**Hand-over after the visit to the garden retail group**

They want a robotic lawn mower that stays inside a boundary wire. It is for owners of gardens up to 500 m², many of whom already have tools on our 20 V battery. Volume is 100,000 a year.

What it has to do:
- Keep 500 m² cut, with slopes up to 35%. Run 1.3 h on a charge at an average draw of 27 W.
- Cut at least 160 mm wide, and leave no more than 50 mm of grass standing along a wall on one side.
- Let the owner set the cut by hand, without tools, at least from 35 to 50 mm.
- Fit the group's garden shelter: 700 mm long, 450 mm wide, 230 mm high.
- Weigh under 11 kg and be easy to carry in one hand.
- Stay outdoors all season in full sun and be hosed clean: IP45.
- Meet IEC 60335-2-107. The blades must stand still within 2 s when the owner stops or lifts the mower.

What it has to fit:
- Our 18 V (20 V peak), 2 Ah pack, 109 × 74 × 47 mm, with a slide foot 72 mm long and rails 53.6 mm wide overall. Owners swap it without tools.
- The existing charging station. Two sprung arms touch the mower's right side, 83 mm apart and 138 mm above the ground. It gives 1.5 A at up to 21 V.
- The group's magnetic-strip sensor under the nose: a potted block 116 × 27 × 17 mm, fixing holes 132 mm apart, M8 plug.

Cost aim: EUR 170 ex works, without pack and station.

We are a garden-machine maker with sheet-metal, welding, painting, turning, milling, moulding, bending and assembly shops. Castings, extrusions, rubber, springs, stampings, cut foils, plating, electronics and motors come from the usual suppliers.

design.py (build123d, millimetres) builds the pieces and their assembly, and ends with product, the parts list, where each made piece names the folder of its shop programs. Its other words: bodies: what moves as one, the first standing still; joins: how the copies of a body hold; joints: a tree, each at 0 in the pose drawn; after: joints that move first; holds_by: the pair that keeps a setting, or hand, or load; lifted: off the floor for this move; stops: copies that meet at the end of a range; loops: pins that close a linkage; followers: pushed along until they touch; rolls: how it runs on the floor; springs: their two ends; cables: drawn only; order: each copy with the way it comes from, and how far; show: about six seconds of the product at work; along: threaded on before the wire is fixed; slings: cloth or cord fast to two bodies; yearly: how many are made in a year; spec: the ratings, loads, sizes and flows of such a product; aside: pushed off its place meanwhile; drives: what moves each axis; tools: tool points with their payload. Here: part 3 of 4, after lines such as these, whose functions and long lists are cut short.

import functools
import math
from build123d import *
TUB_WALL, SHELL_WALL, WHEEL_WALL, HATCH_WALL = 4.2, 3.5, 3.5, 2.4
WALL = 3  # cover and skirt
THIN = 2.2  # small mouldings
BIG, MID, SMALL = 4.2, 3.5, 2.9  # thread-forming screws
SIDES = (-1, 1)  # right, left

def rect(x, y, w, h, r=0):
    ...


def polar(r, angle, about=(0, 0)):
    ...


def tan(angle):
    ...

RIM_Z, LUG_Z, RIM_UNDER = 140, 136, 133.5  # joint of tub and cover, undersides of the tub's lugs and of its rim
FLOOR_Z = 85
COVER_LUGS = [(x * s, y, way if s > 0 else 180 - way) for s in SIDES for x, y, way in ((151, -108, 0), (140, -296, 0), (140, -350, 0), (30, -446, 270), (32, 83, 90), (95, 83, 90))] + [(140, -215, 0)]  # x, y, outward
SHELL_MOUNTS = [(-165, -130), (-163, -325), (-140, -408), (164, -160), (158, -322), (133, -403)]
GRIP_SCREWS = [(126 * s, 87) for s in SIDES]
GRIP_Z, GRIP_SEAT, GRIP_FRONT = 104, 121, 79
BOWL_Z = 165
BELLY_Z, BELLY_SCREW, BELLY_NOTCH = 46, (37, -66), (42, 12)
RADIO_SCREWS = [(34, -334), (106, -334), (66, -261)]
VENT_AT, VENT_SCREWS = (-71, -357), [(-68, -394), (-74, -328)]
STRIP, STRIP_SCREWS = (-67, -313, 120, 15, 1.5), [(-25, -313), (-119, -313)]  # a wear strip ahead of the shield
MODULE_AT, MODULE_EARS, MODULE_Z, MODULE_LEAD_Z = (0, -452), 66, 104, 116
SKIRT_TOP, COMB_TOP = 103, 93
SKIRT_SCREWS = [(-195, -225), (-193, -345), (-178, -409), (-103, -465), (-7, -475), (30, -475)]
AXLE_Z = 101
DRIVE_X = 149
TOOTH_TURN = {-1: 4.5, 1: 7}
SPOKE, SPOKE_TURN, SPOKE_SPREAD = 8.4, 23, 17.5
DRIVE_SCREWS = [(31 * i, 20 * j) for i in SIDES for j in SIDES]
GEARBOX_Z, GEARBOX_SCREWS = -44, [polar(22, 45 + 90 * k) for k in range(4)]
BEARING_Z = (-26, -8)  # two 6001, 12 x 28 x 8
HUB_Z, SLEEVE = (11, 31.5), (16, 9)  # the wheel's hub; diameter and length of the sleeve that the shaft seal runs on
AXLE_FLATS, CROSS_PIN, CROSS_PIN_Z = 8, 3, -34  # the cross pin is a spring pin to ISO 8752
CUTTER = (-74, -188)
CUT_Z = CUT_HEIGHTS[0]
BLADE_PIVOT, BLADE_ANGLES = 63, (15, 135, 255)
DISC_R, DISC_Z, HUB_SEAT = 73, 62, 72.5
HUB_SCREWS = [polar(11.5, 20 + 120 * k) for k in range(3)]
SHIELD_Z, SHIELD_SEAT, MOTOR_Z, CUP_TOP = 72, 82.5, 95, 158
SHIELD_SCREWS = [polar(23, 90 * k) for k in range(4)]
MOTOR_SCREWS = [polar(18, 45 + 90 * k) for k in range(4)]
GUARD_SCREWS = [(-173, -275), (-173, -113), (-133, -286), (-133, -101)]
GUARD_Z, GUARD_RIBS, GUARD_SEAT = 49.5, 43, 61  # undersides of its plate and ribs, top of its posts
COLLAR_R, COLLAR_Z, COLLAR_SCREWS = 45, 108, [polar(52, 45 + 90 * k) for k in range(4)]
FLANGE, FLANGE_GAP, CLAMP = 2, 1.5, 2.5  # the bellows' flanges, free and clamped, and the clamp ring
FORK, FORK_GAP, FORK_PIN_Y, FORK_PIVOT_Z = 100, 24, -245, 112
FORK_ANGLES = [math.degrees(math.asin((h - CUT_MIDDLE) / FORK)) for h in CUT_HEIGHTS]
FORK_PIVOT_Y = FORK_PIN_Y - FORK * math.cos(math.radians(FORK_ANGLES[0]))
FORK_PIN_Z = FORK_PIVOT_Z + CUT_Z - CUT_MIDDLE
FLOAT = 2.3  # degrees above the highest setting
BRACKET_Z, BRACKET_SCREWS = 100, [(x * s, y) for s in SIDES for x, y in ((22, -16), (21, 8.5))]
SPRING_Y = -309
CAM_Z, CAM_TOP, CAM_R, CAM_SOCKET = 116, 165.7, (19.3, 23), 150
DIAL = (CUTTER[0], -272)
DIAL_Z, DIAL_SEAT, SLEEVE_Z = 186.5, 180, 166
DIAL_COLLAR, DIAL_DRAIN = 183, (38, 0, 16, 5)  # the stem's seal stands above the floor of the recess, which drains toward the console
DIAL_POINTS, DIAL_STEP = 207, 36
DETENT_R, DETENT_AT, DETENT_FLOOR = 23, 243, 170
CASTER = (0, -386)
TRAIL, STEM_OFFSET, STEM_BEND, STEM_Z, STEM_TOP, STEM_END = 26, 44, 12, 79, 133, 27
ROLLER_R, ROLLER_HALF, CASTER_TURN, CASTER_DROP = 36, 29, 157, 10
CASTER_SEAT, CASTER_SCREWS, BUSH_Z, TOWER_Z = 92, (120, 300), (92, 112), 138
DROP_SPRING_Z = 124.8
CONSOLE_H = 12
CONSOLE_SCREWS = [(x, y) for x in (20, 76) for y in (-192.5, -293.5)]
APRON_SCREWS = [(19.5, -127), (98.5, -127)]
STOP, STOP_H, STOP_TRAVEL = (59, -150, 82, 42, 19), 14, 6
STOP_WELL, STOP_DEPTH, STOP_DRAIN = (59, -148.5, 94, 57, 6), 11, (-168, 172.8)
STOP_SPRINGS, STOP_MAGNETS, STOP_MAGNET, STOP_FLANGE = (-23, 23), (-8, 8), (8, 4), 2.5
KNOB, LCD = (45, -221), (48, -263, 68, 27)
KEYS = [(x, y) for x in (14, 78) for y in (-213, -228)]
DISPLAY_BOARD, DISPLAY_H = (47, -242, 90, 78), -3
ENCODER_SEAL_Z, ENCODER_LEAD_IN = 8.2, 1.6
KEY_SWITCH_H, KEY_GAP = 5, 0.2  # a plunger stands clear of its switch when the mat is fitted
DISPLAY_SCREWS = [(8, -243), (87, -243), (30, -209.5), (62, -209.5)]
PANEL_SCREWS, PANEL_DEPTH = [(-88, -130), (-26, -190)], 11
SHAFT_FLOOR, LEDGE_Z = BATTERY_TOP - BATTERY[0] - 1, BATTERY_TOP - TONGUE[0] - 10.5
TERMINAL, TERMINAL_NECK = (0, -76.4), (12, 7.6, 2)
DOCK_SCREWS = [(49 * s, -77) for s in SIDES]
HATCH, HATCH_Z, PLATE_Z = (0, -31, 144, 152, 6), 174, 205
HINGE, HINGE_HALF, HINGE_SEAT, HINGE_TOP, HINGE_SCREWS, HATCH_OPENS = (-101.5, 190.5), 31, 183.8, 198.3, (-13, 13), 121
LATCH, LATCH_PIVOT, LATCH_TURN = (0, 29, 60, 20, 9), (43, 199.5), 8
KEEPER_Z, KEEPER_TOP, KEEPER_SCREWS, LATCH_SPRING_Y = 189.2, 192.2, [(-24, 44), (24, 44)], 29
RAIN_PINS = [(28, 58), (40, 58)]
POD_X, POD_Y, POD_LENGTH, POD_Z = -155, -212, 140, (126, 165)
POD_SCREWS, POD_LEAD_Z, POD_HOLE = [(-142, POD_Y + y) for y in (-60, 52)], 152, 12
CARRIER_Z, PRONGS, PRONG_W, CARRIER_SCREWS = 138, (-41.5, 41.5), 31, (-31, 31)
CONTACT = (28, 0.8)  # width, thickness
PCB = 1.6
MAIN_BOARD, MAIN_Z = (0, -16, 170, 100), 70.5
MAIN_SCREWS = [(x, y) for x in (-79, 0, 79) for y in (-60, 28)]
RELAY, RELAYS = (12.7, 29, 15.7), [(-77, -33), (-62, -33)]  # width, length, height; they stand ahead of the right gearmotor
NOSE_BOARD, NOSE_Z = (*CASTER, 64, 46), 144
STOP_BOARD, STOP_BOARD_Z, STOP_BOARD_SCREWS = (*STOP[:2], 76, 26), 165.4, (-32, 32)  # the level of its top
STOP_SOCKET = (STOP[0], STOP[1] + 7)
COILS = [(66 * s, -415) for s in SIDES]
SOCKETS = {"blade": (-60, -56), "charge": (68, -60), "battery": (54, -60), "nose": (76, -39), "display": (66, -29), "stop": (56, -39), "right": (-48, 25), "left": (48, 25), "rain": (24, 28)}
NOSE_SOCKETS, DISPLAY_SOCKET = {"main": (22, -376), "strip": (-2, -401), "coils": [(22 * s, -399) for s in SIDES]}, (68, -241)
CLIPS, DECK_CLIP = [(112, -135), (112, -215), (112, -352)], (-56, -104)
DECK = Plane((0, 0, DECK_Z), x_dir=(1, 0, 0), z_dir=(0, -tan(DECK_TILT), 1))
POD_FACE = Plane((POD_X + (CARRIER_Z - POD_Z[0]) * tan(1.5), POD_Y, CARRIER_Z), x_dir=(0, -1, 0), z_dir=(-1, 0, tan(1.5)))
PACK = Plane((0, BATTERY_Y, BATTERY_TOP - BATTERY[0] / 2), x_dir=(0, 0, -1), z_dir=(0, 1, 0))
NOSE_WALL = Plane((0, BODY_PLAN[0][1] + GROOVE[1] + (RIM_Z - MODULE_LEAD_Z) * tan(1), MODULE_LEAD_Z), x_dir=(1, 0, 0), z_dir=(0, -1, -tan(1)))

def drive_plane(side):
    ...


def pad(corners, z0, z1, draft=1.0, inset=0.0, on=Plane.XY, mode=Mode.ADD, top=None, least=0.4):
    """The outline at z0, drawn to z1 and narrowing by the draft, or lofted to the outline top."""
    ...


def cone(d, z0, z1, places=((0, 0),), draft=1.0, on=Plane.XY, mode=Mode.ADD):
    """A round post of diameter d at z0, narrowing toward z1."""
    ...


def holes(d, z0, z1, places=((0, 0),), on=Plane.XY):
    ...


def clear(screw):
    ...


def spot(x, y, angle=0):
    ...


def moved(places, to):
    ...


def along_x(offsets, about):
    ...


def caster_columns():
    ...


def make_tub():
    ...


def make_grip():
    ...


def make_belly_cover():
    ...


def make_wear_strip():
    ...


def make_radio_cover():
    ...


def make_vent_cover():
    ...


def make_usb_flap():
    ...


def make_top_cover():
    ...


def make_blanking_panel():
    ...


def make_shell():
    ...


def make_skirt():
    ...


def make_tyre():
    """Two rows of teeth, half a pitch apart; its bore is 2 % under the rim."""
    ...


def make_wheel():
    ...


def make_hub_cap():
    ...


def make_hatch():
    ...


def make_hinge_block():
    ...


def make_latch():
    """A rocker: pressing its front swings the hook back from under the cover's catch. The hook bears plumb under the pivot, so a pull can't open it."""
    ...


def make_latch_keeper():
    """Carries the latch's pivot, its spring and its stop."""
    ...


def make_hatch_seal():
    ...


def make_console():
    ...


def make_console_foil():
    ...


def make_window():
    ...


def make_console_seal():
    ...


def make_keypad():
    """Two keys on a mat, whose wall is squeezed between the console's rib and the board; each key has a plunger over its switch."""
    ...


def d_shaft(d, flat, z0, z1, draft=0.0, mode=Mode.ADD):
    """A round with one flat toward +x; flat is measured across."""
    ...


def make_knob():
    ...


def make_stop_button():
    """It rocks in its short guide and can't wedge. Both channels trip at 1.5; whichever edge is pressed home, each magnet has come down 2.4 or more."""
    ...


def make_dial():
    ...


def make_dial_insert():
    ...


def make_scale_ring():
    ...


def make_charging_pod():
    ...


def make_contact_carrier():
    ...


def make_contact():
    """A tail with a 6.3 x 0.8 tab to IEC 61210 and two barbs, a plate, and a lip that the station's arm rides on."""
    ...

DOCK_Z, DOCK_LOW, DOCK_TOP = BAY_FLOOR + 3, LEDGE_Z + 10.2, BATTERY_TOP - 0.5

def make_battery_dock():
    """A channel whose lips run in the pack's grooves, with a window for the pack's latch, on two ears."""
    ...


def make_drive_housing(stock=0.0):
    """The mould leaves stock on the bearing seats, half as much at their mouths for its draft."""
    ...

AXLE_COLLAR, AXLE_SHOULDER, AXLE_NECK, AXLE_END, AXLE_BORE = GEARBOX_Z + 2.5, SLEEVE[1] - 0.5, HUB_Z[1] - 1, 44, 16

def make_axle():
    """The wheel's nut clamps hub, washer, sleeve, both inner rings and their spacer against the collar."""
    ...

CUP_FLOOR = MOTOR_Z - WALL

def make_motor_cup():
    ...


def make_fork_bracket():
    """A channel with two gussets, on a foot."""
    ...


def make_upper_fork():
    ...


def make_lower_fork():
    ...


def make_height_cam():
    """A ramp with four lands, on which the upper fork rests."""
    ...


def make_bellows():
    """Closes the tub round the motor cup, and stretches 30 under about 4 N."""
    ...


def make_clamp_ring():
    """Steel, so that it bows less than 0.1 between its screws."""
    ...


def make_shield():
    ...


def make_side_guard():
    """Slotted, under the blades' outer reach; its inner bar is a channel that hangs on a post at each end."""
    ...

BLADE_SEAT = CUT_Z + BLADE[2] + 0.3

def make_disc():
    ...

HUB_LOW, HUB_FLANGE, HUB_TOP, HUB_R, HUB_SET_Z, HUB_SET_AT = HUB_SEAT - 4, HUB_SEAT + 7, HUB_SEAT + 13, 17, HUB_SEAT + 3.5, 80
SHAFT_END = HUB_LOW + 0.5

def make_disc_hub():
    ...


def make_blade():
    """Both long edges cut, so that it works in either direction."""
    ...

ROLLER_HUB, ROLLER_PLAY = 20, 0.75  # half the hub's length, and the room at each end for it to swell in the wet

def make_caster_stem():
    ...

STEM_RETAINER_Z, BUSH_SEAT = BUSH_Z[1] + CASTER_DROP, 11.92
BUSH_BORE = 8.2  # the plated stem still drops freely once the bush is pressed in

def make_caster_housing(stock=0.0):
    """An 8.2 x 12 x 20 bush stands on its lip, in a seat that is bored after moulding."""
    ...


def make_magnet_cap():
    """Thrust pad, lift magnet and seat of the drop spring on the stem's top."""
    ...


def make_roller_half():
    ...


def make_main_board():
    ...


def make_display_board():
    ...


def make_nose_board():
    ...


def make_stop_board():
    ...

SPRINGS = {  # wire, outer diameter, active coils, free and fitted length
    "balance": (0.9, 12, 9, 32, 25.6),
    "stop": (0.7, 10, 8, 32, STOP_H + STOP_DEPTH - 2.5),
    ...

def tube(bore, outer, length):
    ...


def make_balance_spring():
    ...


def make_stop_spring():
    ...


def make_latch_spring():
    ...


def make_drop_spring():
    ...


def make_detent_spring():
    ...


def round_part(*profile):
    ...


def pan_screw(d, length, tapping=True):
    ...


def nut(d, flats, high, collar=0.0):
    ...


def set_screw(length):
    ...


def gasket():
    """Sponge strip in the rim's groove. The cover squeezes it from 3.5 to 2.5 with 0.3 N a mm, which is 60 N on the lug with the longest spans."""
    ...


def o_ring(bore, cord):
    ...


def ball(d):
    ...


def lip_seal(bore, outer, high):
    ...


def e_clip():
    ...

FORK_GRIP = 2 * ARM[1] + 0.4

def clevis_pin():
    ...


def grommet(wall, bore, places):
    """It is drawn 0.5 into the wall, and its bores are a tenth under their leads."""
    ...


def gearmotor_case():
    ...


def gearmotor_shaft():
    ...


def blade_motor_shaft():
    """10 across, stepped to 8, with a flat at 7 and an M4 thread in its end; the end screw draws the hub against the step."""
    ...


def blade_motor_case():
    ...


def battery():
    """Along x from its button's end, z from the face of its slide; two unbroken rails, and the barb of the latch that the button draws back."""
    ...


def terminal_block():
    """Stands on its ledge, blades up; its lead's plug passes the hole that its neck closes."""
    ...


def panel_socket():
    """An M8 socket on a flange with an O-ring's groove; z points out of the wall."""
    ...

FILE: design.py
def sensor_module():
    with BuildPart() as module:
        pad(rect(0, 0, 116, 27, 6), 0, -17, 3)
        fillet(module.faces().sort_by(Axis.Z)[0].edges(), 3)
        pad(rect(0, 0, 2 * MODULE_EARS + 13, 13, 6), 0, -3, 0)
        holes(clear(BIG), -3, 0, along_x((-MODULE_EARS, MODULE_EARS), (0, 0)))
    return module.part


def box_part(w, d, high, post=0.0, top=0.0, bore=0.0):
    """A block, with a round post on it."""
    with BuildPart() as part:
        pad(rect(0, 0, w, d, 0.5), 0, high, 0)
        if post:
            cone(post, high, top, draft=0)
        if bore:
            holes(bore, 2, top)
    return part.part


def encoder_shaft():
    with BuildPart() as part:
        cone(6, 2, 16, draft=0)
        d_shaft(6, 4.5, 16, 23.5)
    return part.part


# ---------------------------------------------------------------- assembly

OVER = Rot(180, 0, 0)
ON_DECK, ON_POD, ON_CUTTER, ON_DIAL, ON_CASTER = DECK.location, POD_FACE.location, spot(*CUTTER), spot(*DIAL, DIAL_POINTS), spot(*CASTER, CASTER_TURN)
DRIVES = [drive_plane(side).location for side in SIDES]
WHEELS = [drive * Rot(0, 0, 90 - side * TOOTH_TURN[side]) for side, drive in zip(SIDES, DRIVES)]
CAPS = [drive * Rot(0, 0, 90 - side * SPOKE_TURN) for side, drive in zip(SIDES, DRIVES)]
LOWER_PIVOT, UPPER_PIVOT = ((CUTTER[0], FORK_PIVOT_Y, FORK_PIVOT_Z + up) for up in (0, FORK_GAP))
LOWER_PIN, UPPER_PIN = ((CUTTER[0], FORK_PIN_Y, FORK_PIN_Z + up) for up in (0, FORK_GAP))
FORK_PINS = [Pos(*at) * Rot(0, 90, 0) * Pos(0, 0, -FORK_GRIP / 2) for at in (LOWER_PIVOT, UPPER_PIVOT, LOWER_PIN, UPPER_PIN)]
PIVOTS = [polar(BLADE_PIVOT, angle, CUTTER) for angle in BLADE_ANGLES]
ROLLER = [ON_CASTER * Pos(0, TRAIL, ROLLER_R) * Rot(0, 90 * side, 0) for side in SIDES]
DETENT, BALL_Z = polar(DETENT_R, DETENT_AT, DIAL), DIAL_Z - 4.2
POD_GROMMET, ON_NOSE, NOSE_WALL_T = (-130.2, POD_Y, POD_LEAD_Z), NOSE_WALL.location, TUB_WALL * (1 + tan(1))
POD_LEADS = [u / 30 for u in PRONGS]
INSIDE = FLOOR_Z + TUB_WALL
SEALED = 1  # a bonded sealing washer lies under every screw that passes a wet wall; its rubber lip is drawn as part of its ring


def above(places, z, on=Location()):
    return [on * Pos(p[0], p[1], z) for p in places]


def below(places, z, on=Location()):
    return [place * OVER for place in above(places, z, on)]


if __name__ == "__main__":
    tyre, wheel, cap, axle, housing = make_tyre(), make_wheel(), make_hub_cap(), make_axle(), make_drive_housing()
    gear_case, gear_shaft, inner_ring, outer_ring = gearmotor_case(), gearmotor_shaft(), tube(12, 17.1, 8), tube(17.7, 28, 8)
    axle_seal, drive_ring, cross_pin = lip_seal(SLEEVE[0], 30, 7), o_ring(52, 2.5), tube(1.8, CROSS_PIN, 16)
    inner_washer, outer_washer, wheel_nut = tube(10.5, 20, 2), tube(8.4, 16, 1.6), nut(8, 13, 6.8, 2.4)
    bearing_spacer, seal_sleeve = tube(12.2, 16, BEARING_Z[1] - BEARING_Z[0] - 8), tube(12, *SLEEVE)
    blade, spacer, insert, pin, clip = make_blade(), tube(4.2, 6, BLADE_SEAT - CUT_Z), round_part((2, 0), (2.5, 0), (2.5, -6), (2, -6)), clevis_pin(), e_clip()
    roller, push_washer, coil_sleeve, coil = make_roller_half(), tube(7.8, 16, 0.8), tube(9.6, 14, 8), round_part((0, 0), (5, 0), (5, 16), (0, 16))
    magnet, stop_magnet = (round_part((0, 0), (d / 2, 0), (d / 2, high), (0, high)) for d, high in ((6, 3), STOP_MAGNET))
    keypad, key_switch, stop_spring, contact, rain_nut = make_keypad(), box_part(6, 6, 3.5, 3.5, KEY_SWITCH_H), make_stop_spring(), make_contact(), nut(4, 7, 3.2, 1.8)
    big, big_short, mid, mid_12, mid_short = (pan_screw(*size) for size in ((BIG, 16), (BIG, 13), (MID, 13), (MID, 12), (MID, 9.5)))
    small_long, small, small_short = (pan_screw(SMALL, length) for length in (12, 9.5, 8))
    seal_3, seal_35, seal_4 = tube(3.6, 7.5, SEALED), tube(4.1, 7.2, SEALED), tube(4.5, 7, SEALED)
    m4, m4_long = pan_screw(4, 8, False), pan_screw(4, 10, False)
    assembly = Compound(children=[
        Location() * make_tub(),  # Tub-1
        Location() * gasket(),  # Gasket-1
        Location() * make_top_cover(),  # Top cover-1
        *[place * big for place in below(COVER_LUGS, LUG_Z)],  # Cover screw
        Location() * make_shell(),  # Shell-1
        *[place * big for place in below(SHELL_MOUNTS, LUG_Z)],  # Shell screw
        Location() * make_skirt(),  # Skirt-1
        *[place * mid for place in below(SKIRT_SCREWS, SKIRT_TOP - WALL)],  # Skirt screw
        Location() * make_grip(),  # Grip-1
        *[place * big for place in below(GRIP_SCREWS, GRIP_SEAT - THIN)],  # Grip screw
        Location() * make_belly_cover(),  # Belly cover-1
        Pos(*BELLY_SCREW, BELLY_Z + 4) * OVER * mid_short,  # Belly screw-1
        Location() * make_radio_cover(),  # Radio cover-1
        Location() * make_vent_cover(),  # Vent cover-1
        *[place * mid_short for place in below(RADIO_SCREWS + VENT_SCREWS, FLOOR_Z)],  # Bay screw
        Location() * make_wear_strip(),  # Wear strip-1
        *[place * mid_short for place in below(STRIP_SCREWS, FLOOR_Z - 1.8)],  # Strip screw
        Pos(*VENT_AT, INSIDE + 9) * round_part((0, 0), (8, 0), (8, 0.4), (0, 0.4)),  # Vent membrane-1
        Location() * make_usb_flap(),  # USB flap-1
        Pos(*MODULE_AT, MODULE_Z) * sensor_module(),  # Strip sensor-1
        *[place * big for place in below(along_x((-MODULE_EARS, MODULE_EARS), MODULE_AT), MODULE_Z - 3)],  # Sensor screw
        Pos(*POD_GROMMET) * Rot(0, 91.5, 0) * grommet(WALL, 2, [(0, y) for y in POD_LEADS]),  # Pod grommet-1
        ON_NOSE * panel_socket(),  # Nose socket-1
        ON_NOSE * Pos(0, 0, 0.58) * o_ring(10, 1.5),  # Socket O-ring-1
        ON_NOSE * Pos(0, 0, -NOSE_WALL_T) * OVER * nut(10, 16, 5),  # Socket nut-1
        Pos(*MAIN_BOARD[:2], MAIN_Z) * make_main_board(),  # Main board-1
        *[place * box_part(*RELAY) for place in above(RELAYS, MAIN_Z + PCB)],  # Motor relay
        *[place * small_short for place in above(MAIN_SCREWS, MAIN_Z + PCB)],  # Main board screw
        Pos(*CASTER, NOSE_Z) * make_nose_board(),  # Nose board-1
        *[place * small for place in above(caster_columns(), NOSE_Z + PCB)],  # Nose board screw
        *[place * coil for place in above(COILS, INSIDE)],  # Wire coil
        *[place * coil_sleeve for place in above(COILS, INSIDE)],  # Coil sleeve
        *[drive * housing for drive in DRIVES],  # Drive housing
        *[place * mid for drive in DRIVES for place in above(DRIVE_SCREWS, 3.5, drive)],  # Drive screw
        *[drive * Pos(0, 0, -1.25) * drive_ring for drive in DRIVES],  # Drive O-ring
        *[drive * Pos(0, 0, GEARBOX_Z) * gear_case for drive in DRIVES],  # Gearmotor
        *[hub * Pos(0, 0, GEARBOX_Z) * gear_shaft for hub in WHEELS],  # Gearmotor shaft
        *[place * small for drive in DRIVES for place in below(GEARBOX_SCREWS, GEARBOX_Z - 3, drive)],  # Gearmotor screw
        *[drive * Pos(0, 0, z) * outer_ring for drive in DRIVES for z in BEARING_Z],  # Bearing outer ring
        *[drive * Pos(0, 0, z) * inner_ring for drive in DRIVES for z in BEARING_Z],  # Bearing inner ring
        *[drive * axle_seal for drive in DRIVES],  # Axle seal
        *[hub * axle for hub in WHEELS],  # Axle
        *[hub * Pos(-8, 0, CROSS_PIN_Z) * Rot(0, 90, 0) * cross_pin for hub in WHEELS],  # Axle pin
        *[hub * Pos(0, 0, BEARING_Z[0] + 8) * bearing_spacer for hub in WHEELS],  # Bearing spacer
        *[hub * seal_sleeve for hub in WHEELS],  # Seal sleeve
        *[hub * Pos(0, 0, SLEEVE[1]) * inner_washer for hub in WHEELS],  # Axle washer
        *[hub * wheel for hub in WHEELS],  # Wheel
        *[hub * tyre for hub in WHEELS],  # Tyre
        *[hub * Pos(0, 0, HUB_Z[1]) * outer_washer for hub in WHEELS],  # Wheel washer
        *[hub * Pos(0, 0, HUB_Z[1] + 1.6) * wheel_nut for hub in WHEELS],  # Wheel nut
        *[place * cap for place in CAPS],  # Hub cap
        spot(CUTTER[0], FORK_PIVOT_Y) * make_fork_bracket(),  # Fork bracket-1
        *[place * mid_12 for place in above(moved(BRACKET_SCREWS, LOWER_PIVOT), BRACKET_Z + WALL)],  # Bracket screw
        Pos(*UPPER_PIVOT) * Rot(FORK_ANGLES[0], 0, 0) * make_upper_fork(),  # Upper fork-1
        Pos(*LOWER_PIVOT) * Rot(FORK_ANGLES[0], 0, 0) * make_lower_fork(),  # Lower fork-1
        *[place * pin for place in FORK_PINS],  # Fork pin
        *[place * Pos(0, 0, FORK_GRIP + 0.02) * Rot(0, 0, 90 if k > 1 else -90) * clip for k, place in enumerate(FORK_PINS)],  # Fork clip
        Pos(CUTTER[0], SPRING_Y, INSIDE) * make_balance_spring(),  # Balance spring-1
        ON_CUTTER * make_motor_cup(),  # Motor cup-1
        ON_CUTTER * Pos(0, 0, MOTOR_Z) * blade_motor_case(),  # Blade motor-1
        ON_CUTTER * Rot(0, 0, HUB_SET_AT) * blade_motor_shaft(),  # Blade motor shaft-1
        *[place * seal_4 for place in below(MOTOR_SCREWS, CUP_FLOOR, ON_CUTTER)],  # Motor screw seal
        *[place * m4_long for place in below(MOTOR_SCREWS, CUP_FLOOR - SEALED, ON_CUTTER)],  # Motor screw
        ON_CUTTER * Pos(0, 0, CUP_FLOOR + 1) * OVER * lip_seal(10, 18, 5),  # Motor seal-1
        ON_CUTTER * make_bellows(),  # Bellows-1
        Pos(*CUTTER, COLLAR_Z + FLANGE_GAP) * make_clamp_ring(),  # Clamp ring-1
        *[place * small for place in above(COLLAR_SCREWS, COLLAR_Z + FLANGE_GAP + CLAMP, ON_CUTTER)],  # Clamp screw
        ON_CUTTER * make_shield(),  # Shield-1
        *[place * mid_short for place in below(SHIELD_SCREWS, SHIELD_SEAT - 2.5, ON_CUTTER)],  # Shield screw
        Location() * make_side_guard(),  # Side guard-1
        *[place * big_short for place in below(GUARD_SCREWS, GUARD_SEAT - 2.5)],  # Guard screw
        ON_CUTTER * make_disc_hub(),  # Disc hub-1
        ON_CUTTER * Rot(0, 0, HUB_SET_AT) * Pos(15, 0, HUB_SET_Z) * Rot(0, 90, 0) * set_screw(12),  # Hub set screw-1
        ON_CUTTER * Pos(0, 0, HUB_LOW - 1) * tube(4.3, 12, 1),  # Hub washer-1
        ON_CUTTER * Pos(0, 0, HUB_LOW - 1) * OVER * m4_long,  # Hub screw-1
        ON_CUTTER * make_disc(),  # Disc-1
        *[place * m4 for place in below(HUB_SCREWS, HUB_SEAT - 2.5, ON_CUTTER)],  # Disc screw
        *[place * insert for place in below(PIVOTS, BLADE_SEAT)],  # Blade insert
        *[place * spacer for place in above(PIVOTS, CUT_Z)],  # Blade spacer
        *[Pos(*at, CUT_Z) * Rot(0, 0, angle) * blade for at, angle in zip(PIVOTS, BLADE_ANGLES)],  # Blade
        *[place * m4 for place in below(PIVOTS, CUT_Z)],  # Blade screw
        ON_DIAL * make_height_cam(),  # Height cam-1
        ON_DIAL * make_dial(),  # Dial-1
        ON_DIAL * make_dial_insert(),  # Dial insert-1
        Pos(*DIAL, CAM_SOCKET + 6.5) * seal_35,  # Dial screw seal-1
        Pos(*DIAL, CAM_SOCKET + 6.5 + SEALED) * mid,  # Dial screw-1
        Pos(*DIAL, DIAL_COLLAR - 1.25) * o_ring(13, 1.5),  # Dial O-ring-1
        spot(*DIAL) * make_scale_ring(),  # Scale ring-1
        Pos(*DETENT, DETENT_FLOOR) * make_detent_spring(),  # Detent spring-1
        Pos(*DETENT, BALL_Z) * ball(5),  # Detent ball-1
        spot(*CASTER) * make_caster_housing(),  # Caster housing-1
        *[place * mid for place in below(caster_columns(), CASTER_SEAT - 2.5)],  # Caster screw
        Pos(*CASTER, BUSH_Z[0]) * tube(BUSH_BORE, 12, BUSH_Z[1] - BUSH_Z[0]),  # Caster bush-1
        ON_CASTER * make_caster_stem(),  # Caster stem-1
        Pos(*CASTER, STEM_RETAINER_Z) * push_washer,  # Stem retainer-1
        ON_CASTER * make_magnet_cap(),  # Magnet cap-1
        Pos(*CASTER, TOWER_Z - 3.3) * magnet,  # Lift magnet-1
        Pos(*CASTER, DROP_SPRING_Z) * make_drop_spring(),  # Drop spring-1
        *[place * roller for place in ROLLER],  # Roller half
        *[place * Pos(0, 0, ROLLER_HUB + ROLLER_PLAY) * push_washer for place in ROLLER],  # Roller retainer
        ON_DECK * make_blanking_panel(),  # Blanking panel-1
        *[place * seal_3 for place in below(PANEL_SCREWS, -PANEL_DEPTH - WALL, ON_DECK)],  # Panel screw seal
        *[place * small_long for place in below(PANEL_SCREWS, -PANEL_DEPTH - WALL - SEALED, ON_DECK)],  # Panel screw
        ON_DECK * make_console(),  # Console-1
        ON_DECK * make_console_seal(),  # Console seal-1
        *[place * seal_35 for place in below(CONSOLE_SCREWS, -WALL, ON_DECK)],  # Console screw seal
        *[place * mid_12 for place in below(CONSOLE_SCREWS, -WALL - SEALED, ON_DECK)],  # Console screw
        *[place * seal_3 for place in below(APRON_SCREWS, -STOP_DEPTH - WALL, ON_DECK)],  # Apron screw seal
        *[place * small_long for place in below(APRON_SCREWS, -STOP_DEPTH - WALL - SEALED, ON_DECK)],  # Apron screw
        ON_DECK * Pos(0, 0, CONSOLE_H - 1) * make_console_foil(),  # Console foil-1
        ON_DECK * Pos(*LCD[:2], CONSOLE_H - 1) * make_window(),  # Window-1
        *[place * keypad for place in above(KEYS[::2], 0, ON_DECK)],  # Keypad
        ON_DECK * Pos(*DISPLAY_BOARD[:2], DISPLAY_H - PCB) * make_display_board(),  # Display board-1
        *[place * small for place in below(DISPLAY_SCREWS, DISPLAY_H - PCB, ON_DECK)],  # Display screw
        ON_DECK * Pos(*LCD[:2], DISPLAY_H) * box_part(68, 26, 11.5),  # LCD-1
        *[place * key_switch for place in above(KEYS, DISPLAY_H, ON_DECK)],  # Key switch
        ON_DECK * Pos(*KNOB, DISPLAY_H) * box_part(12, 12, 6.5, 7, 14, 6.1),  # Encoder-1
        ON_DECK * Pos(*KNOB, DISPLAY_H) * encoder_shaft(),  # Encoder shaft-1
        ON_DECK * Pos(*KNOB, ENCODER_SEAL_Z) * o_ring(7, 1.5),  # Encoder O-ring-1
        ON_DECK * Pos(*KNOB) * make_knob(),  # Knob-1
        ON_DECK * Pos(*STOP[:2]) * make_stop_button(),  # Stop button-1
        *[place * stop_spring for place in above(along_x(STOP_SPRINGS, STOP), -STOP_DEPTH, ON_DECK)],  # Stop spring
        *[place * stop_magnet for place in above(along_x(STOP_MAGNETS, STOP), STOP_TRAVEL - STOP_DEPTH, ON_DECK)],  # Stop magnet
        Pos(*STOP[:2], STOP_BOARD_Z - PCB) * make_stop_board(),  # Stop board-1
        *[place * small_short for place in below(along_x(STOP_BOARD_SCREWS, STOP), STOP_BOARD_Z - PCB)],  # Stop board screw
        Location() * make_battery_dock(),  # Battery dock-1
        *[place * small_long for place in above(DOCK_SCREWS, DOCK_Z)],  # Dock screw
        Pos(*TERMINAL, LEDGE_Z) * terminal_block(),  # Battery terminal-1
        PACK.location * battery(),  # Battery-1
        *[place * seal_4 for place in above(RAIN_PINS, BOWL_Z)],  # Electrode seal
        *[place * pan_screw(4, 12, False) for place in above(RAIN_PINS, BOWL_Z + SEALED)],  # Rain electrode
        *[place * rain_nut for place in below(RAIN_PINS, BOWL_Z - WALL)],  # Electrode nut
        Location() * make_hinge_block(),  # Hinge block-1
        *[place * seal_3 for place in below(along_x(HINGE_SCREWS, (0, HINGE[0] + 1)), HINGE_SEAT - WALL)],  # Hinge screw seal
        *[place * small_long for place in below(along_x(HINGE_SCREWS, (0, HINGE[0] + 1)), HINGE_SEAT - WALL - SEALED)],  # Hinge screw
        Location() * make_hatch(),  # Hatch-1
        Location() * make_hatch_seal(),  # Hatch seal-1
        Location() * make_latch(),  # Latch-1
        Location() * make_latch_keeper(),  # Latch keeper-1
        *[place * small for place in below(KEEPER_SCREWS, KEEPER_Z)],  # Keeper screw
        Pos(0, LATCH_SPRING_Y, KEEPER_TOP) * make_latch_spring(),  # Latch spring-1
        Location() * make_charging_pod(),  # Charging pod-1
        *[place * big for place in below(POD_SCREWS, LUG_Z)],  # Pod screw
        ON_POD * make_contact_carrier(),  # Contact carrier-1
        *[place * small for place in below(along_x(CARRIER_SCREWS, (0, 0)), -THIN, ON_POD)],  # Carrier screw
        *[ON_POD * Pos(u, -CONTACT[1] / 2, 0) * Rot(90, 0, 0) * Rot(0, 180, 0) * contact for u in PRONGS],  # Charging contact
    ])


# ---------------------------------------------------------------- product

UP, DOWN, LEFT, RIGHT, AHEAD, BACK = [0, 0, 1], [0, 0, -1], [1, 0, 0], [-1, 0, 0], [0, -1, 0], [0, 1, 0]
BLACK, ORANGE, RED = "#303032 plastic", "#f2661b plastic", "#e0222f plastic"


def at(frame, x, y, z):
    return [round(v, 3) for v in (frame * Pos(x, y, z)).position]


def way(frame, x, y, z):
    return [round(v, 4) for v in (frame * Pos(x, y, z)).position - frame.position]


DECK_UP, DECK_DOWN, POD_OUT, POD_IN = way(ON_DECK, 0, 0, 1), way(ON_DECK, 0, 0, -1), way(ON_POD, 0, 0, 1), way(ON_POD, 0, 0, -1)
NOSE_OUT, NOSE_IN = way(ON_NOSE, 0, 0, 1), way(ON_NOSE, 0, 0, -1)
ROLLER_END = way(ON_CASTER, -1, 0, 0)
LOWEST = round(FORK_ANGLES[-1] - FORK_ANGLES[0], 2)


def each(name, last, first=1):
    return [f"{name}-{k}" for k in range(first, last + 1)]


def put(copies, side, travel=40):
    return {"put": [copies] if isinstance(copies, str) else copies, "from": side, "travel": travel}


def group(name, first, *steps):
    return {"group": name, "steps": [{"put": [first] if isinstance(first, str) else first}, *steps]}


def made(name, material, finish, **more):
    return {name: {"folder": name.lower().replace(" ", "_"), "material": material, "finish": finish, **more}}


def bought(what, *names, **more):
    return {name: {"bought": what, **more} for name in names}


def lead(d, finish, *points):
    """A cable through (point, direction) or (body, point, direction)."""
    return {"d": d, "finish": f"{finish} plastic", "through": [[p[0], list(p[1]), list(p[2])] if len(p) == 3 else ["frame", list(p[0]), list(p[1])] for p in points]}


def plugged(name):
    return ((*SOCKETS[name], MAIN_Z + 10), DOWN)


def thread(male, d, pitch, start, end):
    return {"male": male, "d": d, "pitch": pitch, "from": list(start), "to": list(end)}


GEARMOTOR = "brushless planetary gear motor 36 mm, 18 V 20 W, 139:1, with Hall sensors, mounting flange and an 8 mm shaft cross-drilled 3"
BLADE_MOTOR = "52 mm brushless motor 18 V 50 W 2500 rpm with Hall sensors and two ball bearings, 10 mm shaft stepped to an 8 mm D end, tapped M4"
ENCODER = "sealed rotary encoder EC11 with detents and push switch, 6 mm D shaft"

PIECES = {
    **made("Tub", "PP-GF30", BLACK), **made("Top cover", "ASA", BLACK), **made("Shell", "ASA", ORANGE),
    **made("Skirt", "PP", BLACK), **made("Grip", "PA6-GF30", BLACK), **made("Belly cover", "ABS", BLACK), **made("Radio cover", "ABS", BLACK),
    **made("Vent cover", "ABS", BLACK), **made("Wear strip", "PP", BLACK), **made("USB flap", "TPE", "black rubber"), **made("Blanking panel", "ASA", BLACK),
    **made("Drive housing", "PBT-GF30", BLACK), **made("Wheel", "PA6-GF30", BLACK), **made("Tyre", "rubber EPDM", "#303032 rubber"), **made("Hub cap", "PP", BLACK),
    **made("Axle", "stainless steel 303", "stainless steel", threads=[thread(True, 8, 1.25, (0, 0, AXLE_END), (0, 0, AXLE_NECK + 2.5))]),
    **made("Fork bracket", "PA6-GF30", BLACK), **made("Upper fork", "PA6-GF30", BLACK), **made("Lower fork", "PA6-GF30", BLACK), **made("Motor cup", "PA6-GF30", BLACK),
    **made("Bellows", "rubber EPDM", "black rubber"), **made("Clamp ring", "mild steel S235", "zinc steel"), **made("Shield", "PA6-GF30", BLACK), **made("Side guard", "PA6-GF30", BLACK),
    **made("Disc hub", "aluminium 6061-T6", "aluminium"), **made("Disc", "PA6-GF30", BLACK), **made("Blade", "stainless steel 420", "stainless steel"),
    **made("Height cam", "acetal (POM)", "white plastic"), **made("Dial", "ASA", BLACK), **made("Dial insert", "ASA", ORANGE), **made("Scale ring", "ASA", "#c8c8c8 plastic"),
    **made("Caster housing", "PA6-GF30", BLACK), **made("Caster stem", "mild steel S235", "zinc steel"), **made("Magnet cap", "acetal (POM)", "white plastic"), **made("Roller half", "PA6", BLACK),
    **made("Console", "ASA", BLACK), **made("Console seal", "foam", "black rubber"), **made("Console foil", "PET", "#1c1c1e plastic"), **made("Window", "PC", "clear"),
    **made("Keypad", "silicone", "#b4b4b4 rubber"), **made("Knob", "ABS", "chrome"), **made("Stop button", "ASA", RED),
    **made("Battery dock", "PC-ABS V0", BLACK), **made("Hinge block", "ASA", BLACK), **made("Hatch", "ASA", BLACK), **made("Hatch seal", "foam", "black rubber"),
    **made("Latch", "acetal (POM)", ORANGE), **made("Latch keeper", "acetal (POM)", BLACK),
    **made("Charging pod", "PC-ABS V0", BLACK), **made("Contact carrier", "PC-ABS V0", RED), **made("Charging contact", "brass C260", "nickel"),
    **{k: v for name in ("Main", "Nose", "Display", "Stop") for k, v in made(f"{name} board", "FR4", "green plastic").items()},
    **{k: v for name in SPRINGS for k, v in made(f"{name.title()} spring", "stainless steel 304", "stainless steel").items()},
    **bought("TAPPING 4.2x16", "Cover screw", "Shell screw", "Grip screw", "Sensor screw", "Pod screw"),
    **bought("TAPPING 4.2x13", "Guard screw"),
    **bought("TAPPING 3.5x13", "Skirt screw", "Drive screw", "Dial screw", "Caster screw"),
    **bought("TAPPING 3.5x9.5", "Belly screw", "Bay screw", "Strip screw", "Shield screw"), **bought("TAPPING 3.5x12", "Bracket screw", "Console screw"),
    **bought("TAPPING 2.9x12", "Panel screw", "Apron screw", "Hinge screw", "Dock screw"),
    **bought("TAPPING 2.9x9.5", "Nose board screw", "Gearmotor screw", "Clamp screw", "Display screw", "Keeper screw", "Carrier screw"),
    **bought("TAPPING 2.9x8", "Main board screw", "Stop board screw"),
    # the cutter's machine screws and set screw come with a locking patch on the thread
    **bought("ISO7045 M4x8", "Disc screw", "Blade screw", finish="stainless steel"), **bought("ISO7045 M4x10", "Motor screw"), **bought("ISO7045 M4x10", "Hub screw", finish="stainless steel"),
    **bought("ISO4026 M4x12", "Hub set screw"),
    **bought("ISO7045 M4x12", "Rain electrode", finish="stainless steel"), **bought("ISO10511 M4", "Electrode nut"),
    # the spring pin is drawn as it sits in its hole, with its slot shut
    **bought("slotted spring pin ISO 8752, 3 x 16", "Axle pin", material="spring steel", finish="steel"), **bought("INSERT M4x6", "Blade insert"),
    **bought("bonded sealing washer M3, 3.6 x 7.5 x 1", "Panel screw seal", "Apron screw seal", "Hinge screw seal", material="stainless steel 304", finish="stainless steel"),
    **bought("bonded sealing washer M3.5, 4.1 x 7.2 x 1", "Console screw seal", "Dial screw seal", material="stainless steel 304", finish="stainless steel"),
    **bought("bonded sealing washer M4, 4.5 x 7 x 1", "Motor screw seal", "Electrode seal", material="stainless steel 304", finish="stainless steel"),
    **bought("ISO7089 M10", "Axle washer"), **bought("ISO7089 M8", "Wheel washer"), **bought("ISO7040 M8", "Wheel nut"),
    **bought("BEARING 6001-2RS", "Bearing outer ring", "Bearing inner ring"),
    **bought("ORING 52x2.5", "Drive O-ring"), **bought("ORING 13x1.5", "Dial O-ring"), **bought("ORING 7x1.5", "Encoder O-ring"),
    **bought("DIN6799 5", "Fork clip"), **bought("MAGNET 6x3", "Lift magnet"), **bought("MAGNET 8x4", "Stop magnet"), **bought("BALL 5", "Detent ball", finish="stainless steel"),
    **bought("grooved clevis pin 6 x 78", "Fork pin", material="stainless steel 303", finish="stainless steel"),
    **bought("spacer 4.2 x 6 x 1.3", "Blade spacer", material="stainless steel 303", finish="stainless steel"),
    **bought("spacer 12.2 x 16 x 10", "Bearing spacer", material="mild steel S235", finish="zinc steel"),
    **bought("ground shaft sleeve 12 x 16 x 9", "Seal sleeve", material="stainless steel 420", finish="stainless steel"),
    **bought("large washer ISO 7093 M4, 4.3 x 12 x 1", "Hub washer", material="stainless steel 304", finish="stainless steel"),
    **bought("push-on retaining washer 8 mm", "Roller retainer", "Stem retainer", material="stainless spring steel 301", finish="stainless steel", flexible=True),
    **bought("dry-running polymer bush 8.2 x 12 x 20", "Caster bush", material="acetal (POM)", finish="grey plastic"),
    **bought("radial shaft seal 16 x 30 x 7", "Axle seal", material="rubber NBR", finish="black rubber"),
    **bought("radial shaft seal 10 x 18 x 5", "Motor seal", material="rubber NBR", finish="black rubber"),
    **bought("sealing grommet for a 12 mm hole in a 3 mm wall, for two 2.2 mm leads", "Pod grommet", material="rubber EPDM", finish="black rubber", flexible=True),
    **bought(
        "M8 panel socket, 3 poles, IP67, with M10 x 0.75 neck, lead and PH plug", "Nose socket", material="brass C360", finish="nickel", grams=10, threads=[thread(True, 10, 0.75, (0, 0, -10), (0, 0, -1))],
    ),
    **bought("ISO4035 M10x0.75", "Socket nut"), **bought("ORING 10x1.5", "Socket O-ring"),
    **bought("closed-cell silicone sponge strip 3 x 3.5, joined into a ring", "Gasket", material="foam", finish="grey rubber"),
    **bought("rubber sleeve 9.6 x 14 x 8", "Coil sleeve", material="rubber EPDM", finish="black rubber"),
    **bought("PTFE vent membrane 16 mm on a weldable PP backing", "Vent membrane", material="PP", finish="white plastic"),
    **bought(GEARMOTOR, "Gearmotor", material="steel", finish="zinc steel", grams=550), **bought(GEARMOTOR, "Gearmotor shaft", material="steel", finish="steel", grams=10),
    **bought(BLADE_MOTOR, "Blade motor", material="steel", finish="zinc steel", grams=510, threads=[thread(False, 4, 0.7, (*p, 0), (*p, 8)) for p in MOTOR_SCREWS]),
    **bought(BLADE_MOTOR, "Blade motor shaft", material="steel", finish="steel", grams=14, threads=[thread(False, 4, 0.7, (0, 0, SHAFT_END), (0, 0, SHAFT_END + 10))]),
    **bought("lithium-ion slide battery pack 18 V (20 V max) 2 Ah with protection board and thermistor", "Battery", material="ABS", finish=BLACK, grams=400),
    **bought("three-blade terminal block for slide battery packs, 20 A", "Battery terminal", material="PA6", finish=BLACK, grams=8),
    **bought("ferrite pickup coil 100 mH, 10 x 16, with shielded lead", "Wire coil", material="ferrite", finish="black plastic", grams=6),
    **bought("magnetic strip sensor module 5 V, open-collector output, potted, with an M8 plug", "Strip sensor", material="ABS", finish=BLACK, grams=60),
    **bought("graphic LCD module 192 x 64, 3.3 V, SPI, with backlight", "LCD", material="glass", finish="#a9aca6 plastic", grams=22),
    **bought("tactile switch 6 x 6 x 5", "Key switch", material="PA6", finish="black plastic", grams=0.3),
    **bought("two-pole changeover relay 8 A, 5 V 400 mW coil, 29 x 12.7 x 15.7", "Motor relay", material="PA6", finish="black plastic", grams=13),
    **bought(ENCODER, "Encoder", material="zinc", finish="zinc steel", grams=4), **bought(ENCODER, "Encoder shaft", material="aluminium 6061-T6", finish="aluminium", grams=1.5),
}


def wheel_copies(k):
    names = ("Gearmotor shaft", "Axle", "Axle pin", "Bearing spacer", "Seal sleeve", "Axle washer", "Wheel", "Tyre", "Wheel washer", "Wheel nut", "Hub cap")
    return [f"{name}-{k}" for name in names] + each("Bearing inner ring", 2 * k, 2 * k - 1)


def drive_joins(k):
    return [
        *([f"Bearing outer ring-{n}", f"Drive housing-{k}", "press"] for n in (2 * k - 1, 2 * k)),
        *([f"Bearing inner ring-{n}", f"Axle-{k}", "press"] for n in (2 * k - 1, 2 * k)),
        [f"Axle pin-{k}", f"Axle-{k}", "press"], [f"Seal sleeve-{k}", f"Axle-{k}", "press"], [f"Axle seal-{k}", f"Drive housing-{k}", "press"], [f"Hub cap-{k}", f"Wheel-{k}", "snap"],
        [f"Tyre-{k}", f"Wheel-{k}", "press"],  # stretched over the rim and its keys
    ]

def drive_steps(k, out, inward):
    bearing = lambda n: [f"Bearing outer ring-{n}", f"Bearing inner ring-{n}"]
    return [
        # the inboard bearing is pressed on by its inner ring and in by its outer; the outboard one by both at once, with the axle's collar on an anvil
        group(f"axle {k}", f"Axle-{k}", put(bearing(2 * k - 1), out, 80), put(f"Bearing spacer-{k}", out, 70)),
        group(
            f"drive {k}", f"Drive housing-{k}", put(f"@axle {k}", inward, 100), put(bearing(2 * k), out, 60), put(f"Seal sleeve-{k}", out, 50), put(f"Axle seal-{k}", out, 60),
            put([f"Gearmotor-{k}", f"Gearmotor shaft-{k}"], inward), put(each("Gearmotor screw", 4 * k, 4 * k - 3), inward, 100), put(f"Axle pin-{k}", way(WHEELS[k - 1], 1, 0, 0), 60),
            put(f"Drive O-ring-{k}", inward, 150),
        ),
        put(f"@drive {k}", out, 150), put(each("Drive screw", 4 * k, 4 * k - 3), out),
    ]


def wheel_steps(k, out):
    return [
        group(f"wheel {k}", f"Wheel-{k}", put(f"Tyre-{k}", out, 50)),
        put(f"Axle washer-{k}", out), put(f"@wheel {k}", out, 60), put(f"Wheel washer-{k}", out), put(f"Wheel nut-{k}", out), put(f"Hub cap-{k}", out),
    ]


def pin_steps(first, last, side):
    return [put(each("Fork pin", last, first), RIGHT, 90), put(each("Fork clip", last, first), side, 15)]


HATCH_COPIES = ["Hatch-1", "Hatch seal-1", "Latch keeper-1", "Latch spring-1", *each("Keeper screw", 2)]

product = {
    "name": "Robotic lawn mower",
    "yearly": 100000,
    "pieces": PIECES,
    "bodies": {
        "frame": ["Tub-1"],
        "right wheel": wheel_copies(1),
        "left wheel": wheel_copies(2),
        "upper fork": ["Upper fork-1"],
        "lower fork": ["Lower fork-1"],
        "deck": [
            "Motor cup-1", "Blade motor-1", "Motor seal-1", "Shield-1", "Side guard-1", *each("Motor screw", 4), *each("Motor screw seal", 4), *each("Shield screw", 4), *each("Guard screw", 4),
            *each("Fork pin", 4, 3), *each("Fork clip", 4, 3),
        ],
        "disc": ["Blade motor shaft-1", "Disc hub-1", "Hub set screw-1", "Hub washer-1", "Hub screw-1", "Disc-1", *(copy for name in ("Disc screw", "Blade insert", "Blade spacer", "Blade screw") for copy in each(name, 3))],
        **{f"blade {k}": [f"Blade-{k}"] for k in (1, 2, 3)},
        "dial": ["Dial-1", "Dial insert-1", "Dial screw-1", "Dial screw seal-1", "Height cam-1"],
        "detent": ["Detent ball-1"],
        "caster": ["Caster stem-1", "Stem retainer-1", "Magnet cap-1", "Lift magnet-1", *each("Roller retainer", 2)],
        "roller": each("Roller half", 2),
        "hatch": HATCH_COPIES,
        "latch": ["Latch-1"],
        "stop button": ["Stop button-1", *each("Stop magnet", 2)],
        "knob": ["Knob-1", "Encoder shaft-1"],
    },
    "joins": [
        *drive_joins(1), *drive_joins(2),
        ["Vent membrane-1", "Tub-1", "weld"], ["USB flap-1", "Tub-1", "press"], ["Pod grommet-1", "Top cover-1", "snap"],
        *([f"Coil sleeve-{k}", other, "press"] for k in (1, 2) for other in (f"Wire coil-{k}", "Tub-1")),
        ["Motor seal-1", "Motor cup-1", "press"], *([f"Fork pin-{k}", "Fork bracket-1" if k < 3 else "Motor cup-1", "press"] for k in (1, 2, 3, 4)),
        *([copy, "Disc-1", "press"] for copy in each("Blade insert", 3)),  # knurled, and melted in with a hot tip
        ["Dial insert-1", "Dial-1", "press"], ["Scale ring-1", "Top cover-1", "glue"],
        ["Caster bush-1", "Caster housing-1", "press"],
        ["Magnet cap-1", "Caster stem-1", "press"], ["Lift magnet-1", "Magnet cap-1", "press"], ["Roller half-1", "Roller half-2", "weld"],
        *([copy, "Caster stem-1", "press"] for copy in ("Stem retainer-1", *each("Roller retainer", 2))),
        *([copy, "Console-1", "glue"] for copy in ("Console foil-1", "Window-1")), ["Knob-1", "Encoder shaft-1", "press"],
        *([copy, "Display board-1", "solder"] for copy in ("LCD-1", "Encoder-1", *each("Key switch", 4))),
        *([copy, "Main board-1", "solder"] for copy in each("Motor relay", 2)),
        *([copy, "Stop button-1", "glue"] for copy in each("Stop magnet", 2)),
        ["Battery terminal-1", "Top cover-1", "press"],
        ["Battery-1", "Battery dock-1", "snap"],  # the pack's own sprung latch, which its button draws back
        ["Hatch seal-1", "Hatch-1", "glue"],
        *([copy, "Contact carrier-1", "snap"] for copy in each("Charging contact", 2)),
    ],
    "joints": [
        {"name": "right wheel", "type": "hinge", "on": "frame", "moves": "right wheel", "at": [-DRIVE_X, 0, AXLE_Z], "axis": LEFT},
        {"name": "left wheel", "type": "hinge", "on": "frame", "moves": "left wheel", "at": [DRIVE_X, 0, AXLE_Z], "axis": LEFT},
        {"name": "height dial", "type": "hinge", "on": "frame", "moves": "dial", "at": [*DIAL, DIAL_Z], "axis": UP, "range": [-3 * DIAL_STEP, 0], "holds_by": ["Detent ball-1", "Dial-1"]},
        {"name": "detent", "type": "slide", "on": "frame", "moves": "detent", "at": [*DETENT, BALL_Z], "axis": UP, "range": [-1, 0]},
        # the deck's weight keeps the upper fork on the height cam, so the dial sets its lowest place and it floats up from there; it is listed as free once the dial is at 30
        {"name": "deck lift", "type": "hinge", "on": "frame", "moves": "upper fork", "at": list(UPPER_PIVOT), "axis": LEFT, "range": [LOWEST, FLOAT], "after": {"height dial": -3 * DIAL_STEP}},
        {"name": "deck level", "type": "hinge", "on": "upper fork", "moves": "deck", "at": list(UPPER_PIN), "axis": LEFT},
        {"name": "lower fork", "type": "hinge", "on": "frame", "moves": "lower fork", "at": list(LOWER_PIVOT), "axis": LEFT},
        {"name": "disc", "type": "hinge", "on": "deck", "moves": "disc", "at": [*CUTTER, MOTOR_Z], "axis": UP},
        *({"name": f"blade {k}", "type": "hinge", "on": "disc", "moves": f"blade {k}", "at": [*p, CUT_Z], "axis": UP, "holds_by": "load"} for k, p in enumerate(PIVOTS, 1)),
        {"name": "caster", "type": "turn-slide", "on": "frame", "moves": "caster", "at": [*CASTER, BUSH_Z[1]], "axis": UP, "range": {"slide": [-CASTER_DROP, 0]}, "lifted": True, "holds_by": "load"},
        {"name": "roller", "type": "hinge", "on": "caster", "moves": "roller", "at": at(ON_CASTER, 0, TRAIL, ROLLER_R), "axis": ROLLER_END},
        # shut, the latch holds it; open, it leans on its stop past centre
        {"name": "hatch", "type": "hinge", "on": "frame", "moves": "hatch", "at": [0, *HINGE], "axis": LEFT, "range": [0, HATCH_OPENS], "after": {"latch": LATCH_TURN}, "holds_by": "hand"},
        {"name": "latch", "type": "hinge", "on": "hatch", "moves": "latch", "at": [0, *LATCH_PIVOT], "axis": LEFT, "range": [0, LATCH_TURN]},
        {"name": "stop button", "type": "slide", "on": "frame", "moves": "stop button", "at": at(ON_DECK, *STOP[:2], 0), "axis": DECK_DOWN, "range": [0, STOP_TRAVEL]},
        {"name": "knob", "type": "hinge", "on": "frame", "moves": "knob", "at": at(ON_DECK, *KNOB, CONSOLE_H), "axis": DECK_UP},  # its push and the keys' 0.25 stroke have no joints
    ],
    "loops": [{"between": ["lower fork", "deck"], "at": list(LOWER_PIN), "axis": LEFT}],
    "followers": [
        {"joint": "detent", "between": ["Detent ball-1", "Dial-1"], "toward": 1},
    ],
    "stops": [
        {"joint": "deck lift", "at": LOWEST, "between": ["Upper fork-1", "Height cam-1"]}, {"joint": "deck lift", "at": FLOAT, "between": ["Shield-1", "Tub-1"]},
        {"joint": "hatch", "at": HATCH_OPENS, "between": ["Hatch-1", "Top cover-1"]},
        {"joint": "height dial", "at": 0, "between": ["Dial-1", "Top cover-1"]}, {"joint": "height dial", "at": -3 * DIAL_STEP, "between": ["Dial-1", "Top cover-1"]},
        {"joint": "caster.slide", "at": 0, "between": ["Magnet cap-1", "Tub-1"]}, {"joint": "caster.slide", "at": -CASTER_DROP, "between": ["Stem retainer-1", "Caster bush-1"]},
        {"joint": "stop button", "at": 0, "between": ["Stop button-1", "Console-1"]}, {"joint": "stop button", "at": STOP_TRAVEL, "between": ["Stop button-1", "Top cover-1"]},
        {"joint": "latch", "at": 0, "between": ["Latch-1", "Hatch-1"]}, {"joint": "latch", "at": LATCH_TURN, "between": ["Latch-1", "Latch keeper-1"]},
    ],
    "springs": [
        {"copy": "Balance spring-1", "from": ["frame", [CUTTER[0], SPRING_Y, INSIDE]], "to": ["lower fork", [CUTTER[0], SPRING_Y, INSIDE + SPRINGS["balance"][4]]]},
        {"copy": "Detent spring-1", "from": ["frame", [*DETENT, DETENT_FLOOR]], "to": ["detent", [*DETENT, DETENT_FLOOR + SPRINGS["detent"][4]]]},
        {"copy": "Drop spring-1", "from": ["frame", [*CASTER, TOWER_Z]], "to": ["caster", [*CASTER, DROP_SPRING_Z]]},
        {"copy": "Latch spring-1", "from": ["hatch", [0, LATCH_SPRING_Y, KEEPER_TOP]], "to": ["latch", [0, LATCH_SPRING_Y, PLATE_Z]]},
        *({"copy": f"Stop spring-{k}", "from": ["frame", at(ON_DECK, *p, -STOP_DEPTH)], "to": ["stop button", at(ON_DECK, *p, STOP_H - 2.5)]} for k, p in enumerate(along_x(STOP_SPRINGS, STOP), 1)),
    ],
    "slings": [["Bellows-1", "frame", "deck"]],  # a rubber boot that is clamped to both and never comes taut
    "rolls": {"along": AHEAD, "wheels": [["right wheel", "Tyre-1"], ["left wheel", "Tyre-2"], ["roller", *each("Roller half", 2)]]},
    "drives": [
        *({"joint": f"{side} wheel", "by": [f"Gearmotor-{k}", f"Gearmotor shaft-{k}"], "rated": 3, "peak": 7, "speed": 200} for k, side in ((1, "right"), (2, "left"))),
        {"joint": "disc", "by": ["Blade motor-1", "Blade motor shaft-1"], "rated": 0.11, "peak": 0.27, "speed": 15000},  # 2 A, and the 5 A that its driver allows for moments
    ],
    "tools": [{"on": "Disc-1", "at": [*CUTTER, CUT_Z], "payload_kg": 0}],
    # Rails: the pack gives 18 V (15 to 21), 4.2 A rated and 11 A for moments, through a 15 A fuse and the main switch; a step-down converter gives 5 V 1 A, a regulator 3.3 V 0.5 A.
    # The power key closes the main switch and the processor holds it; switched off, or with the pack low, nothing hangs on the pack.
    # The station's charger feeds 1.5 A, up to 21 V, through the two contacts, a 3 A fuse, a diode and the charge switch. It feeds the converter too, so a flat mower wakes and charges.
    # Wheel motors (1.1 A, 3 A peak) and blade motor (2 A, 5 A peak): one L6235 driver each, with a timer's output setting its current, on an eight-core cable with the Hall sensors.
    # Each wheel motor's relay shorts its three windings through two break contacts while the 5 V coil is dead; its driver is enabled only once the relay has pulled in.
    # Stop button: two magnets give 21 mT at rest to two linear Hall sensors. Outside 10 to 31 mT (pressed by 1.5, a magnet lost, any core open) either channel trips a latch,
    # which brakes all three drivers without the processor until it is armed again. Braking is limited to the drivers' 5.6 A, and stops the disc within a second.
    # Tilt sensor: a three-axis accelerometer on the main board, read by the processor, which trips the same latch beyond 25 degrees.
    # Nose board: lift Hall switch (16 mT on the ground, 2 mT lifted; on by 9.5, off by 3), amplifiers of both wire coils and the strip sensor's lead from the nose socket.
    # Display board: LCD, encoder and four keys. Rain electrodes: an analogue input.
    # The leads to the cover lie in loops, so that it lifts 200 to plug them. The charge leads come with their grommet threaded on; their plug passes its hole, and their outer ends wait for the pod.
    # Plugs, blade receptacles and ring terminals on the leads are left undrawn
    "cables": [
        *(lead(4, "black", ((22 * s, 18, AXLE_Z), BACK), ((37 * s, 32, AXLE_Z - 1), (s, -0.2, -0.2)), plugged(name)) for s, name in zip(SIDES, ("right", "left"))),
        lead(
            4.5, "black", ("deck", (*CUTTER, MOTOR_Z + 58), UP), ("deck", (CUTTER[0] + 4, CUTTER[1] + 14, CUP_TOP + 8), (0.3, 1, 0)), ("deck", (-62, -148, CUP_TOP + 2), (0.4, 1, -0.8)),
            ((-46, -130, 122), (-0.1, 0.2, -1)), ((*DECK_CLIP, INSIDE + 8), BACK), ((SOCKETS["blade"][0], -74, 98), BACK), plugged("blade"),
        ),
        *(
            lead(
                2.2, colour, (at(ON_POD, u, 0, 3), POD_IN), ((-144, POD_Y - 0.6 * u, 144), (0, u, 14)), ((POD_GROMMET[0] - 4, POD_Y - gap, POD_LEAD_Z), LEFT), ((POD_GROMMET[0] + 3, POD_Y - gap, POD_LEAD_Z), LEFT),
                ((-117 + gap, -195, POD_LEAD_Z), BACK), ((-112 + gap, -140, 144), (0.2, 1, -0.1)), ((-80, -111 - gap, 140), LEFT), ((-5 - gap, -125 - gap, 138), (1, -0.8, 0)), ((45, -190 - gap, 136), LEFT),
                ((100 + gap, -140, 124), (0, 1, -0.3)), ((SOCKETS["charge"][0] + gap, -74, 93), (-0.3, 1, -0.2)), ((SOCKETS["charge"][0] + gap, SOCKETS["charge"][1], MAIN_Z + 10), DOWN),
            )
            for u, gap, colour in zip(PRONGS, POD_LEADS, ("red", "black"))
        ),
        lead(
            4.5, "red", ((*TERMINAL, LEDGE_Z - 4.5), DOWN), ((0, -80.5, 97), (0, -1, -1)), ((0, -91, 92.8), AHEAD), ((2, -125, 103), AHEAD), ((2, -215, 102), AHEAD), ((8.5, -240, 102), (1, -1, 0)), ((25, -247, 102), LEFT), ((41.5, -240, 102), (1, 1, 0)), ((48, -215, 102), BACK), ((48, -122, 102), BACK),
            ((SOCKETS["battery"][0], -76, 96), BACK), plugged("battery"),
        ),
        lead(
            4, "grey", ((*NOSE_SOCKETS["main"], NOSE_Z + 7), UP), ((40, -374, NOSE_Z + 18), LEFT), ((100, -380, 118), (0.6, 0, -1)), ((*CLIPS[2], INSIDE + 10), BACK), ((*CLIPS[1], INSIDE + 6), BACK), ((*CLIPS[0], INSIDE + 6), BACK),
            ((96, -90, 96), (-0.6, 1, 0)), ((78, -54, 95), (-0.3, 1, 0)), plugged("nose"),
        ),
        lead(
            4, "grey", (at(ON_DECK, *DISPLAY_SOCKET, DISPLAY_H - 8), DECK_DOWN), ((60, -262, 140), (-0.4, -1, -0.4)), ((42, -320, 124), AHEAD), ((64, -344, 122), LEFT), ((86, -320, 120), BACK),
            ((80, -150, 116), BACK), ((SOCKETS["display"][0], -52, 110), BACK), plugged("display"),
        ),
        lead(
            4, "grey", ((*STOP_SOCKET, STOP_BOARD_Z - 8), DOWN), ((40, -156, 128), (-1, -1, -0.6)), ((20, -250, 111), AHEAD), ((42, -274, 110), LEFT), ((64, -250, 109), BACK),
            ((SOCKETS["stop"][0], -62, 105), BACK), plugged("stop"),
        ),
        *(
            lead(
                1.6, "white", ((*p, BOWL_Z - 11), DOWN), ((p[0] - 8, 50, 143 + s), (-1, -1, -0.3)), ((-90, 36, 136 + s), RIGHT), ((-102 - s, 36, 124), DOWN), ((-90, 38, 112 - s), LEFT), ((6, 38, 104 - s), (1, -0.2, -0.3)),
                ((SOCKETS["rain"][0] - s, SOCKETS["rain"][1], MAIN_Z + 10), DOWN),
            )
            for s, p in zip(SIDES, RAIN_PINS)
        ),
        *(lead(2.5, "grey", ((*p, INSIDE + 16), UP), ((46 * s, -406, NOSE_Z + 8), (-s, 0.4, 1)), ((33 * s, -402, NOSE_Z + 15), (-s, 0.3, 0)), ((*NOSE_SOCKETS["coils"][s > 0], NOSE_Z + 7), DOWN)) for s, p in zip(SIDES, COILS)),
        lead(3, "black", ((-46, MODULE_AT[1] - 2, MODULE_Z), UP), ((-34, MODULE_AT[1] - 2, MODULE_LEAD_Z), LEFT), ((-12, MODULE_AT[1] - 3, MODULE_LEAD_Z), LEFT), (at(ON_NOSE, 0, 0, 9), NOSE_IN)),
        lead(2.2, "black", (at(ON_NOSE, 0, 0, -10), NOSE_IN), ((0, -416, 125), UP), ((0, -416, NOSE_Z + 5), UP), ((-1, -408.5, NOSE_Z + 12.5), BACK), ((*NOSE_SOCKETS["strip"], NOSE_Z + 5), DOWN)),
    ],
    "order": [
        {"put": ["Tub-1"]}, put(["Vent membrane-1", *each("Coil sleeve", 2)], UP, 80), put(each("Wire coil", 2), UP, 80),
        group("socket", "Nose socket-1", put("Socket O-ring-1", NOSE_IN, 15)), put("@socket", NOSE_OUT, 20), put("Socket nut-1", NOSE_IN, 8),
        put(["Belly cover-1", "Radio cover-1", "Vent cover-1", "Wear strip-1", "USB flap-1"], DOWN), put(["Belly screw-1", *each("Bay screw", 5), *each("Strip screw", 2)], DOWN),
        group("main board", "Main board-1", put(each("Motor relay", 2), UP)), put("@main board", UP, 90), put(each("Main board screw", 6), UP, 90),
        *drive_steps(1, RIGHT, LEFT), *drive_steps(2, LEFT, RIGHT),
        group("roller", "Roller half-1", put("Roller half-2", way(ON_CASTER, 1, 0, 0))),
        group(
            "caster", "Caster housing-1", put("Caster bush-1", UP), put("Caster stem-1", DOWN, 60), put("Stem retainer-1", UP), put("Magnet cap-1", UP), put("Lift magnet-1", UP),
            put("Drop spring-1", UP),
        ),
        put("@caster", DOWN, 70), put(each("Caster screw", 2), DOWN, 20),
        put("Roller retainer-2", ROLLER_END, 60), put("@roller", ROLLER_END, 70), put("Roller retainer-1", ROLLER_END),
        put("Nose board-1", UP), put(each("Nose board screw", 2), UP),
        put("Bellows-1", UP, 70), put("Clamp ring-1", UP, 50), put(each("Clamp screw", 4), UP, 50), put(["Height cam-1", "Balance spring-1"], UP, 70),
        group(
            "deck", "Motor cup-1", put(["Blade motor-1", "Blade motor shaft-1"], UP, 100), put(each("Motor screw seal", 4), DOWN), put(each("Motor screw", 4), DOWN), put("Motor seal-1", DOWN),
            put("Disc hub-1", DOWN), put("Hub washer-1", DOWN), put("Hub screw-1", DOWN), put("Hub set screw-1", [*polar(1, HUB_SET_AT), 0]),
            put(["Upper fork-1", "Lower fork-1"], AHEAD, 40), *pin_steps(3, 4, AHEAD),
            put("Fork bracket-1", AHEAD), *pin_steps(1, 2, BACK),
        ),
        put("@deck", UP, 110), put(each("Bracket screw", 4), UP, 60), put("Gasket-1", UP),
        group(
            "hatch", "Hatch-1", put("Latch-1", DOWN), put("Latch spring-1", DOWN), put("Latch keeper-1", DOWN), put(each("Keeper screw", 2), DOWN), put("Hatch seal-1", DOWN),
        ),
        group("display", "Display board-1", put(["LCD-1", *each("Key switch", 4)], DECK_UP), put(["Encoder-1", "Encoder shaft-1"], DECK_UP)),
        group(
            "console", "Console-1", put(each("Keypad", 2), DECK_DOWN), put("@display", DECK_DOWN), put(each("Display screw", 4), DECK_DOWN),
            put("Encoder O-ring-1", DECK_UP), put("Console foil-1", DECK_UP), put("Window-1", DECK_UP), put("Knob-1", DECK_UP),
        ),
        group("stop button", "Stop button-1", put(each("Stop magnet", 2), DECK_DOWN)),
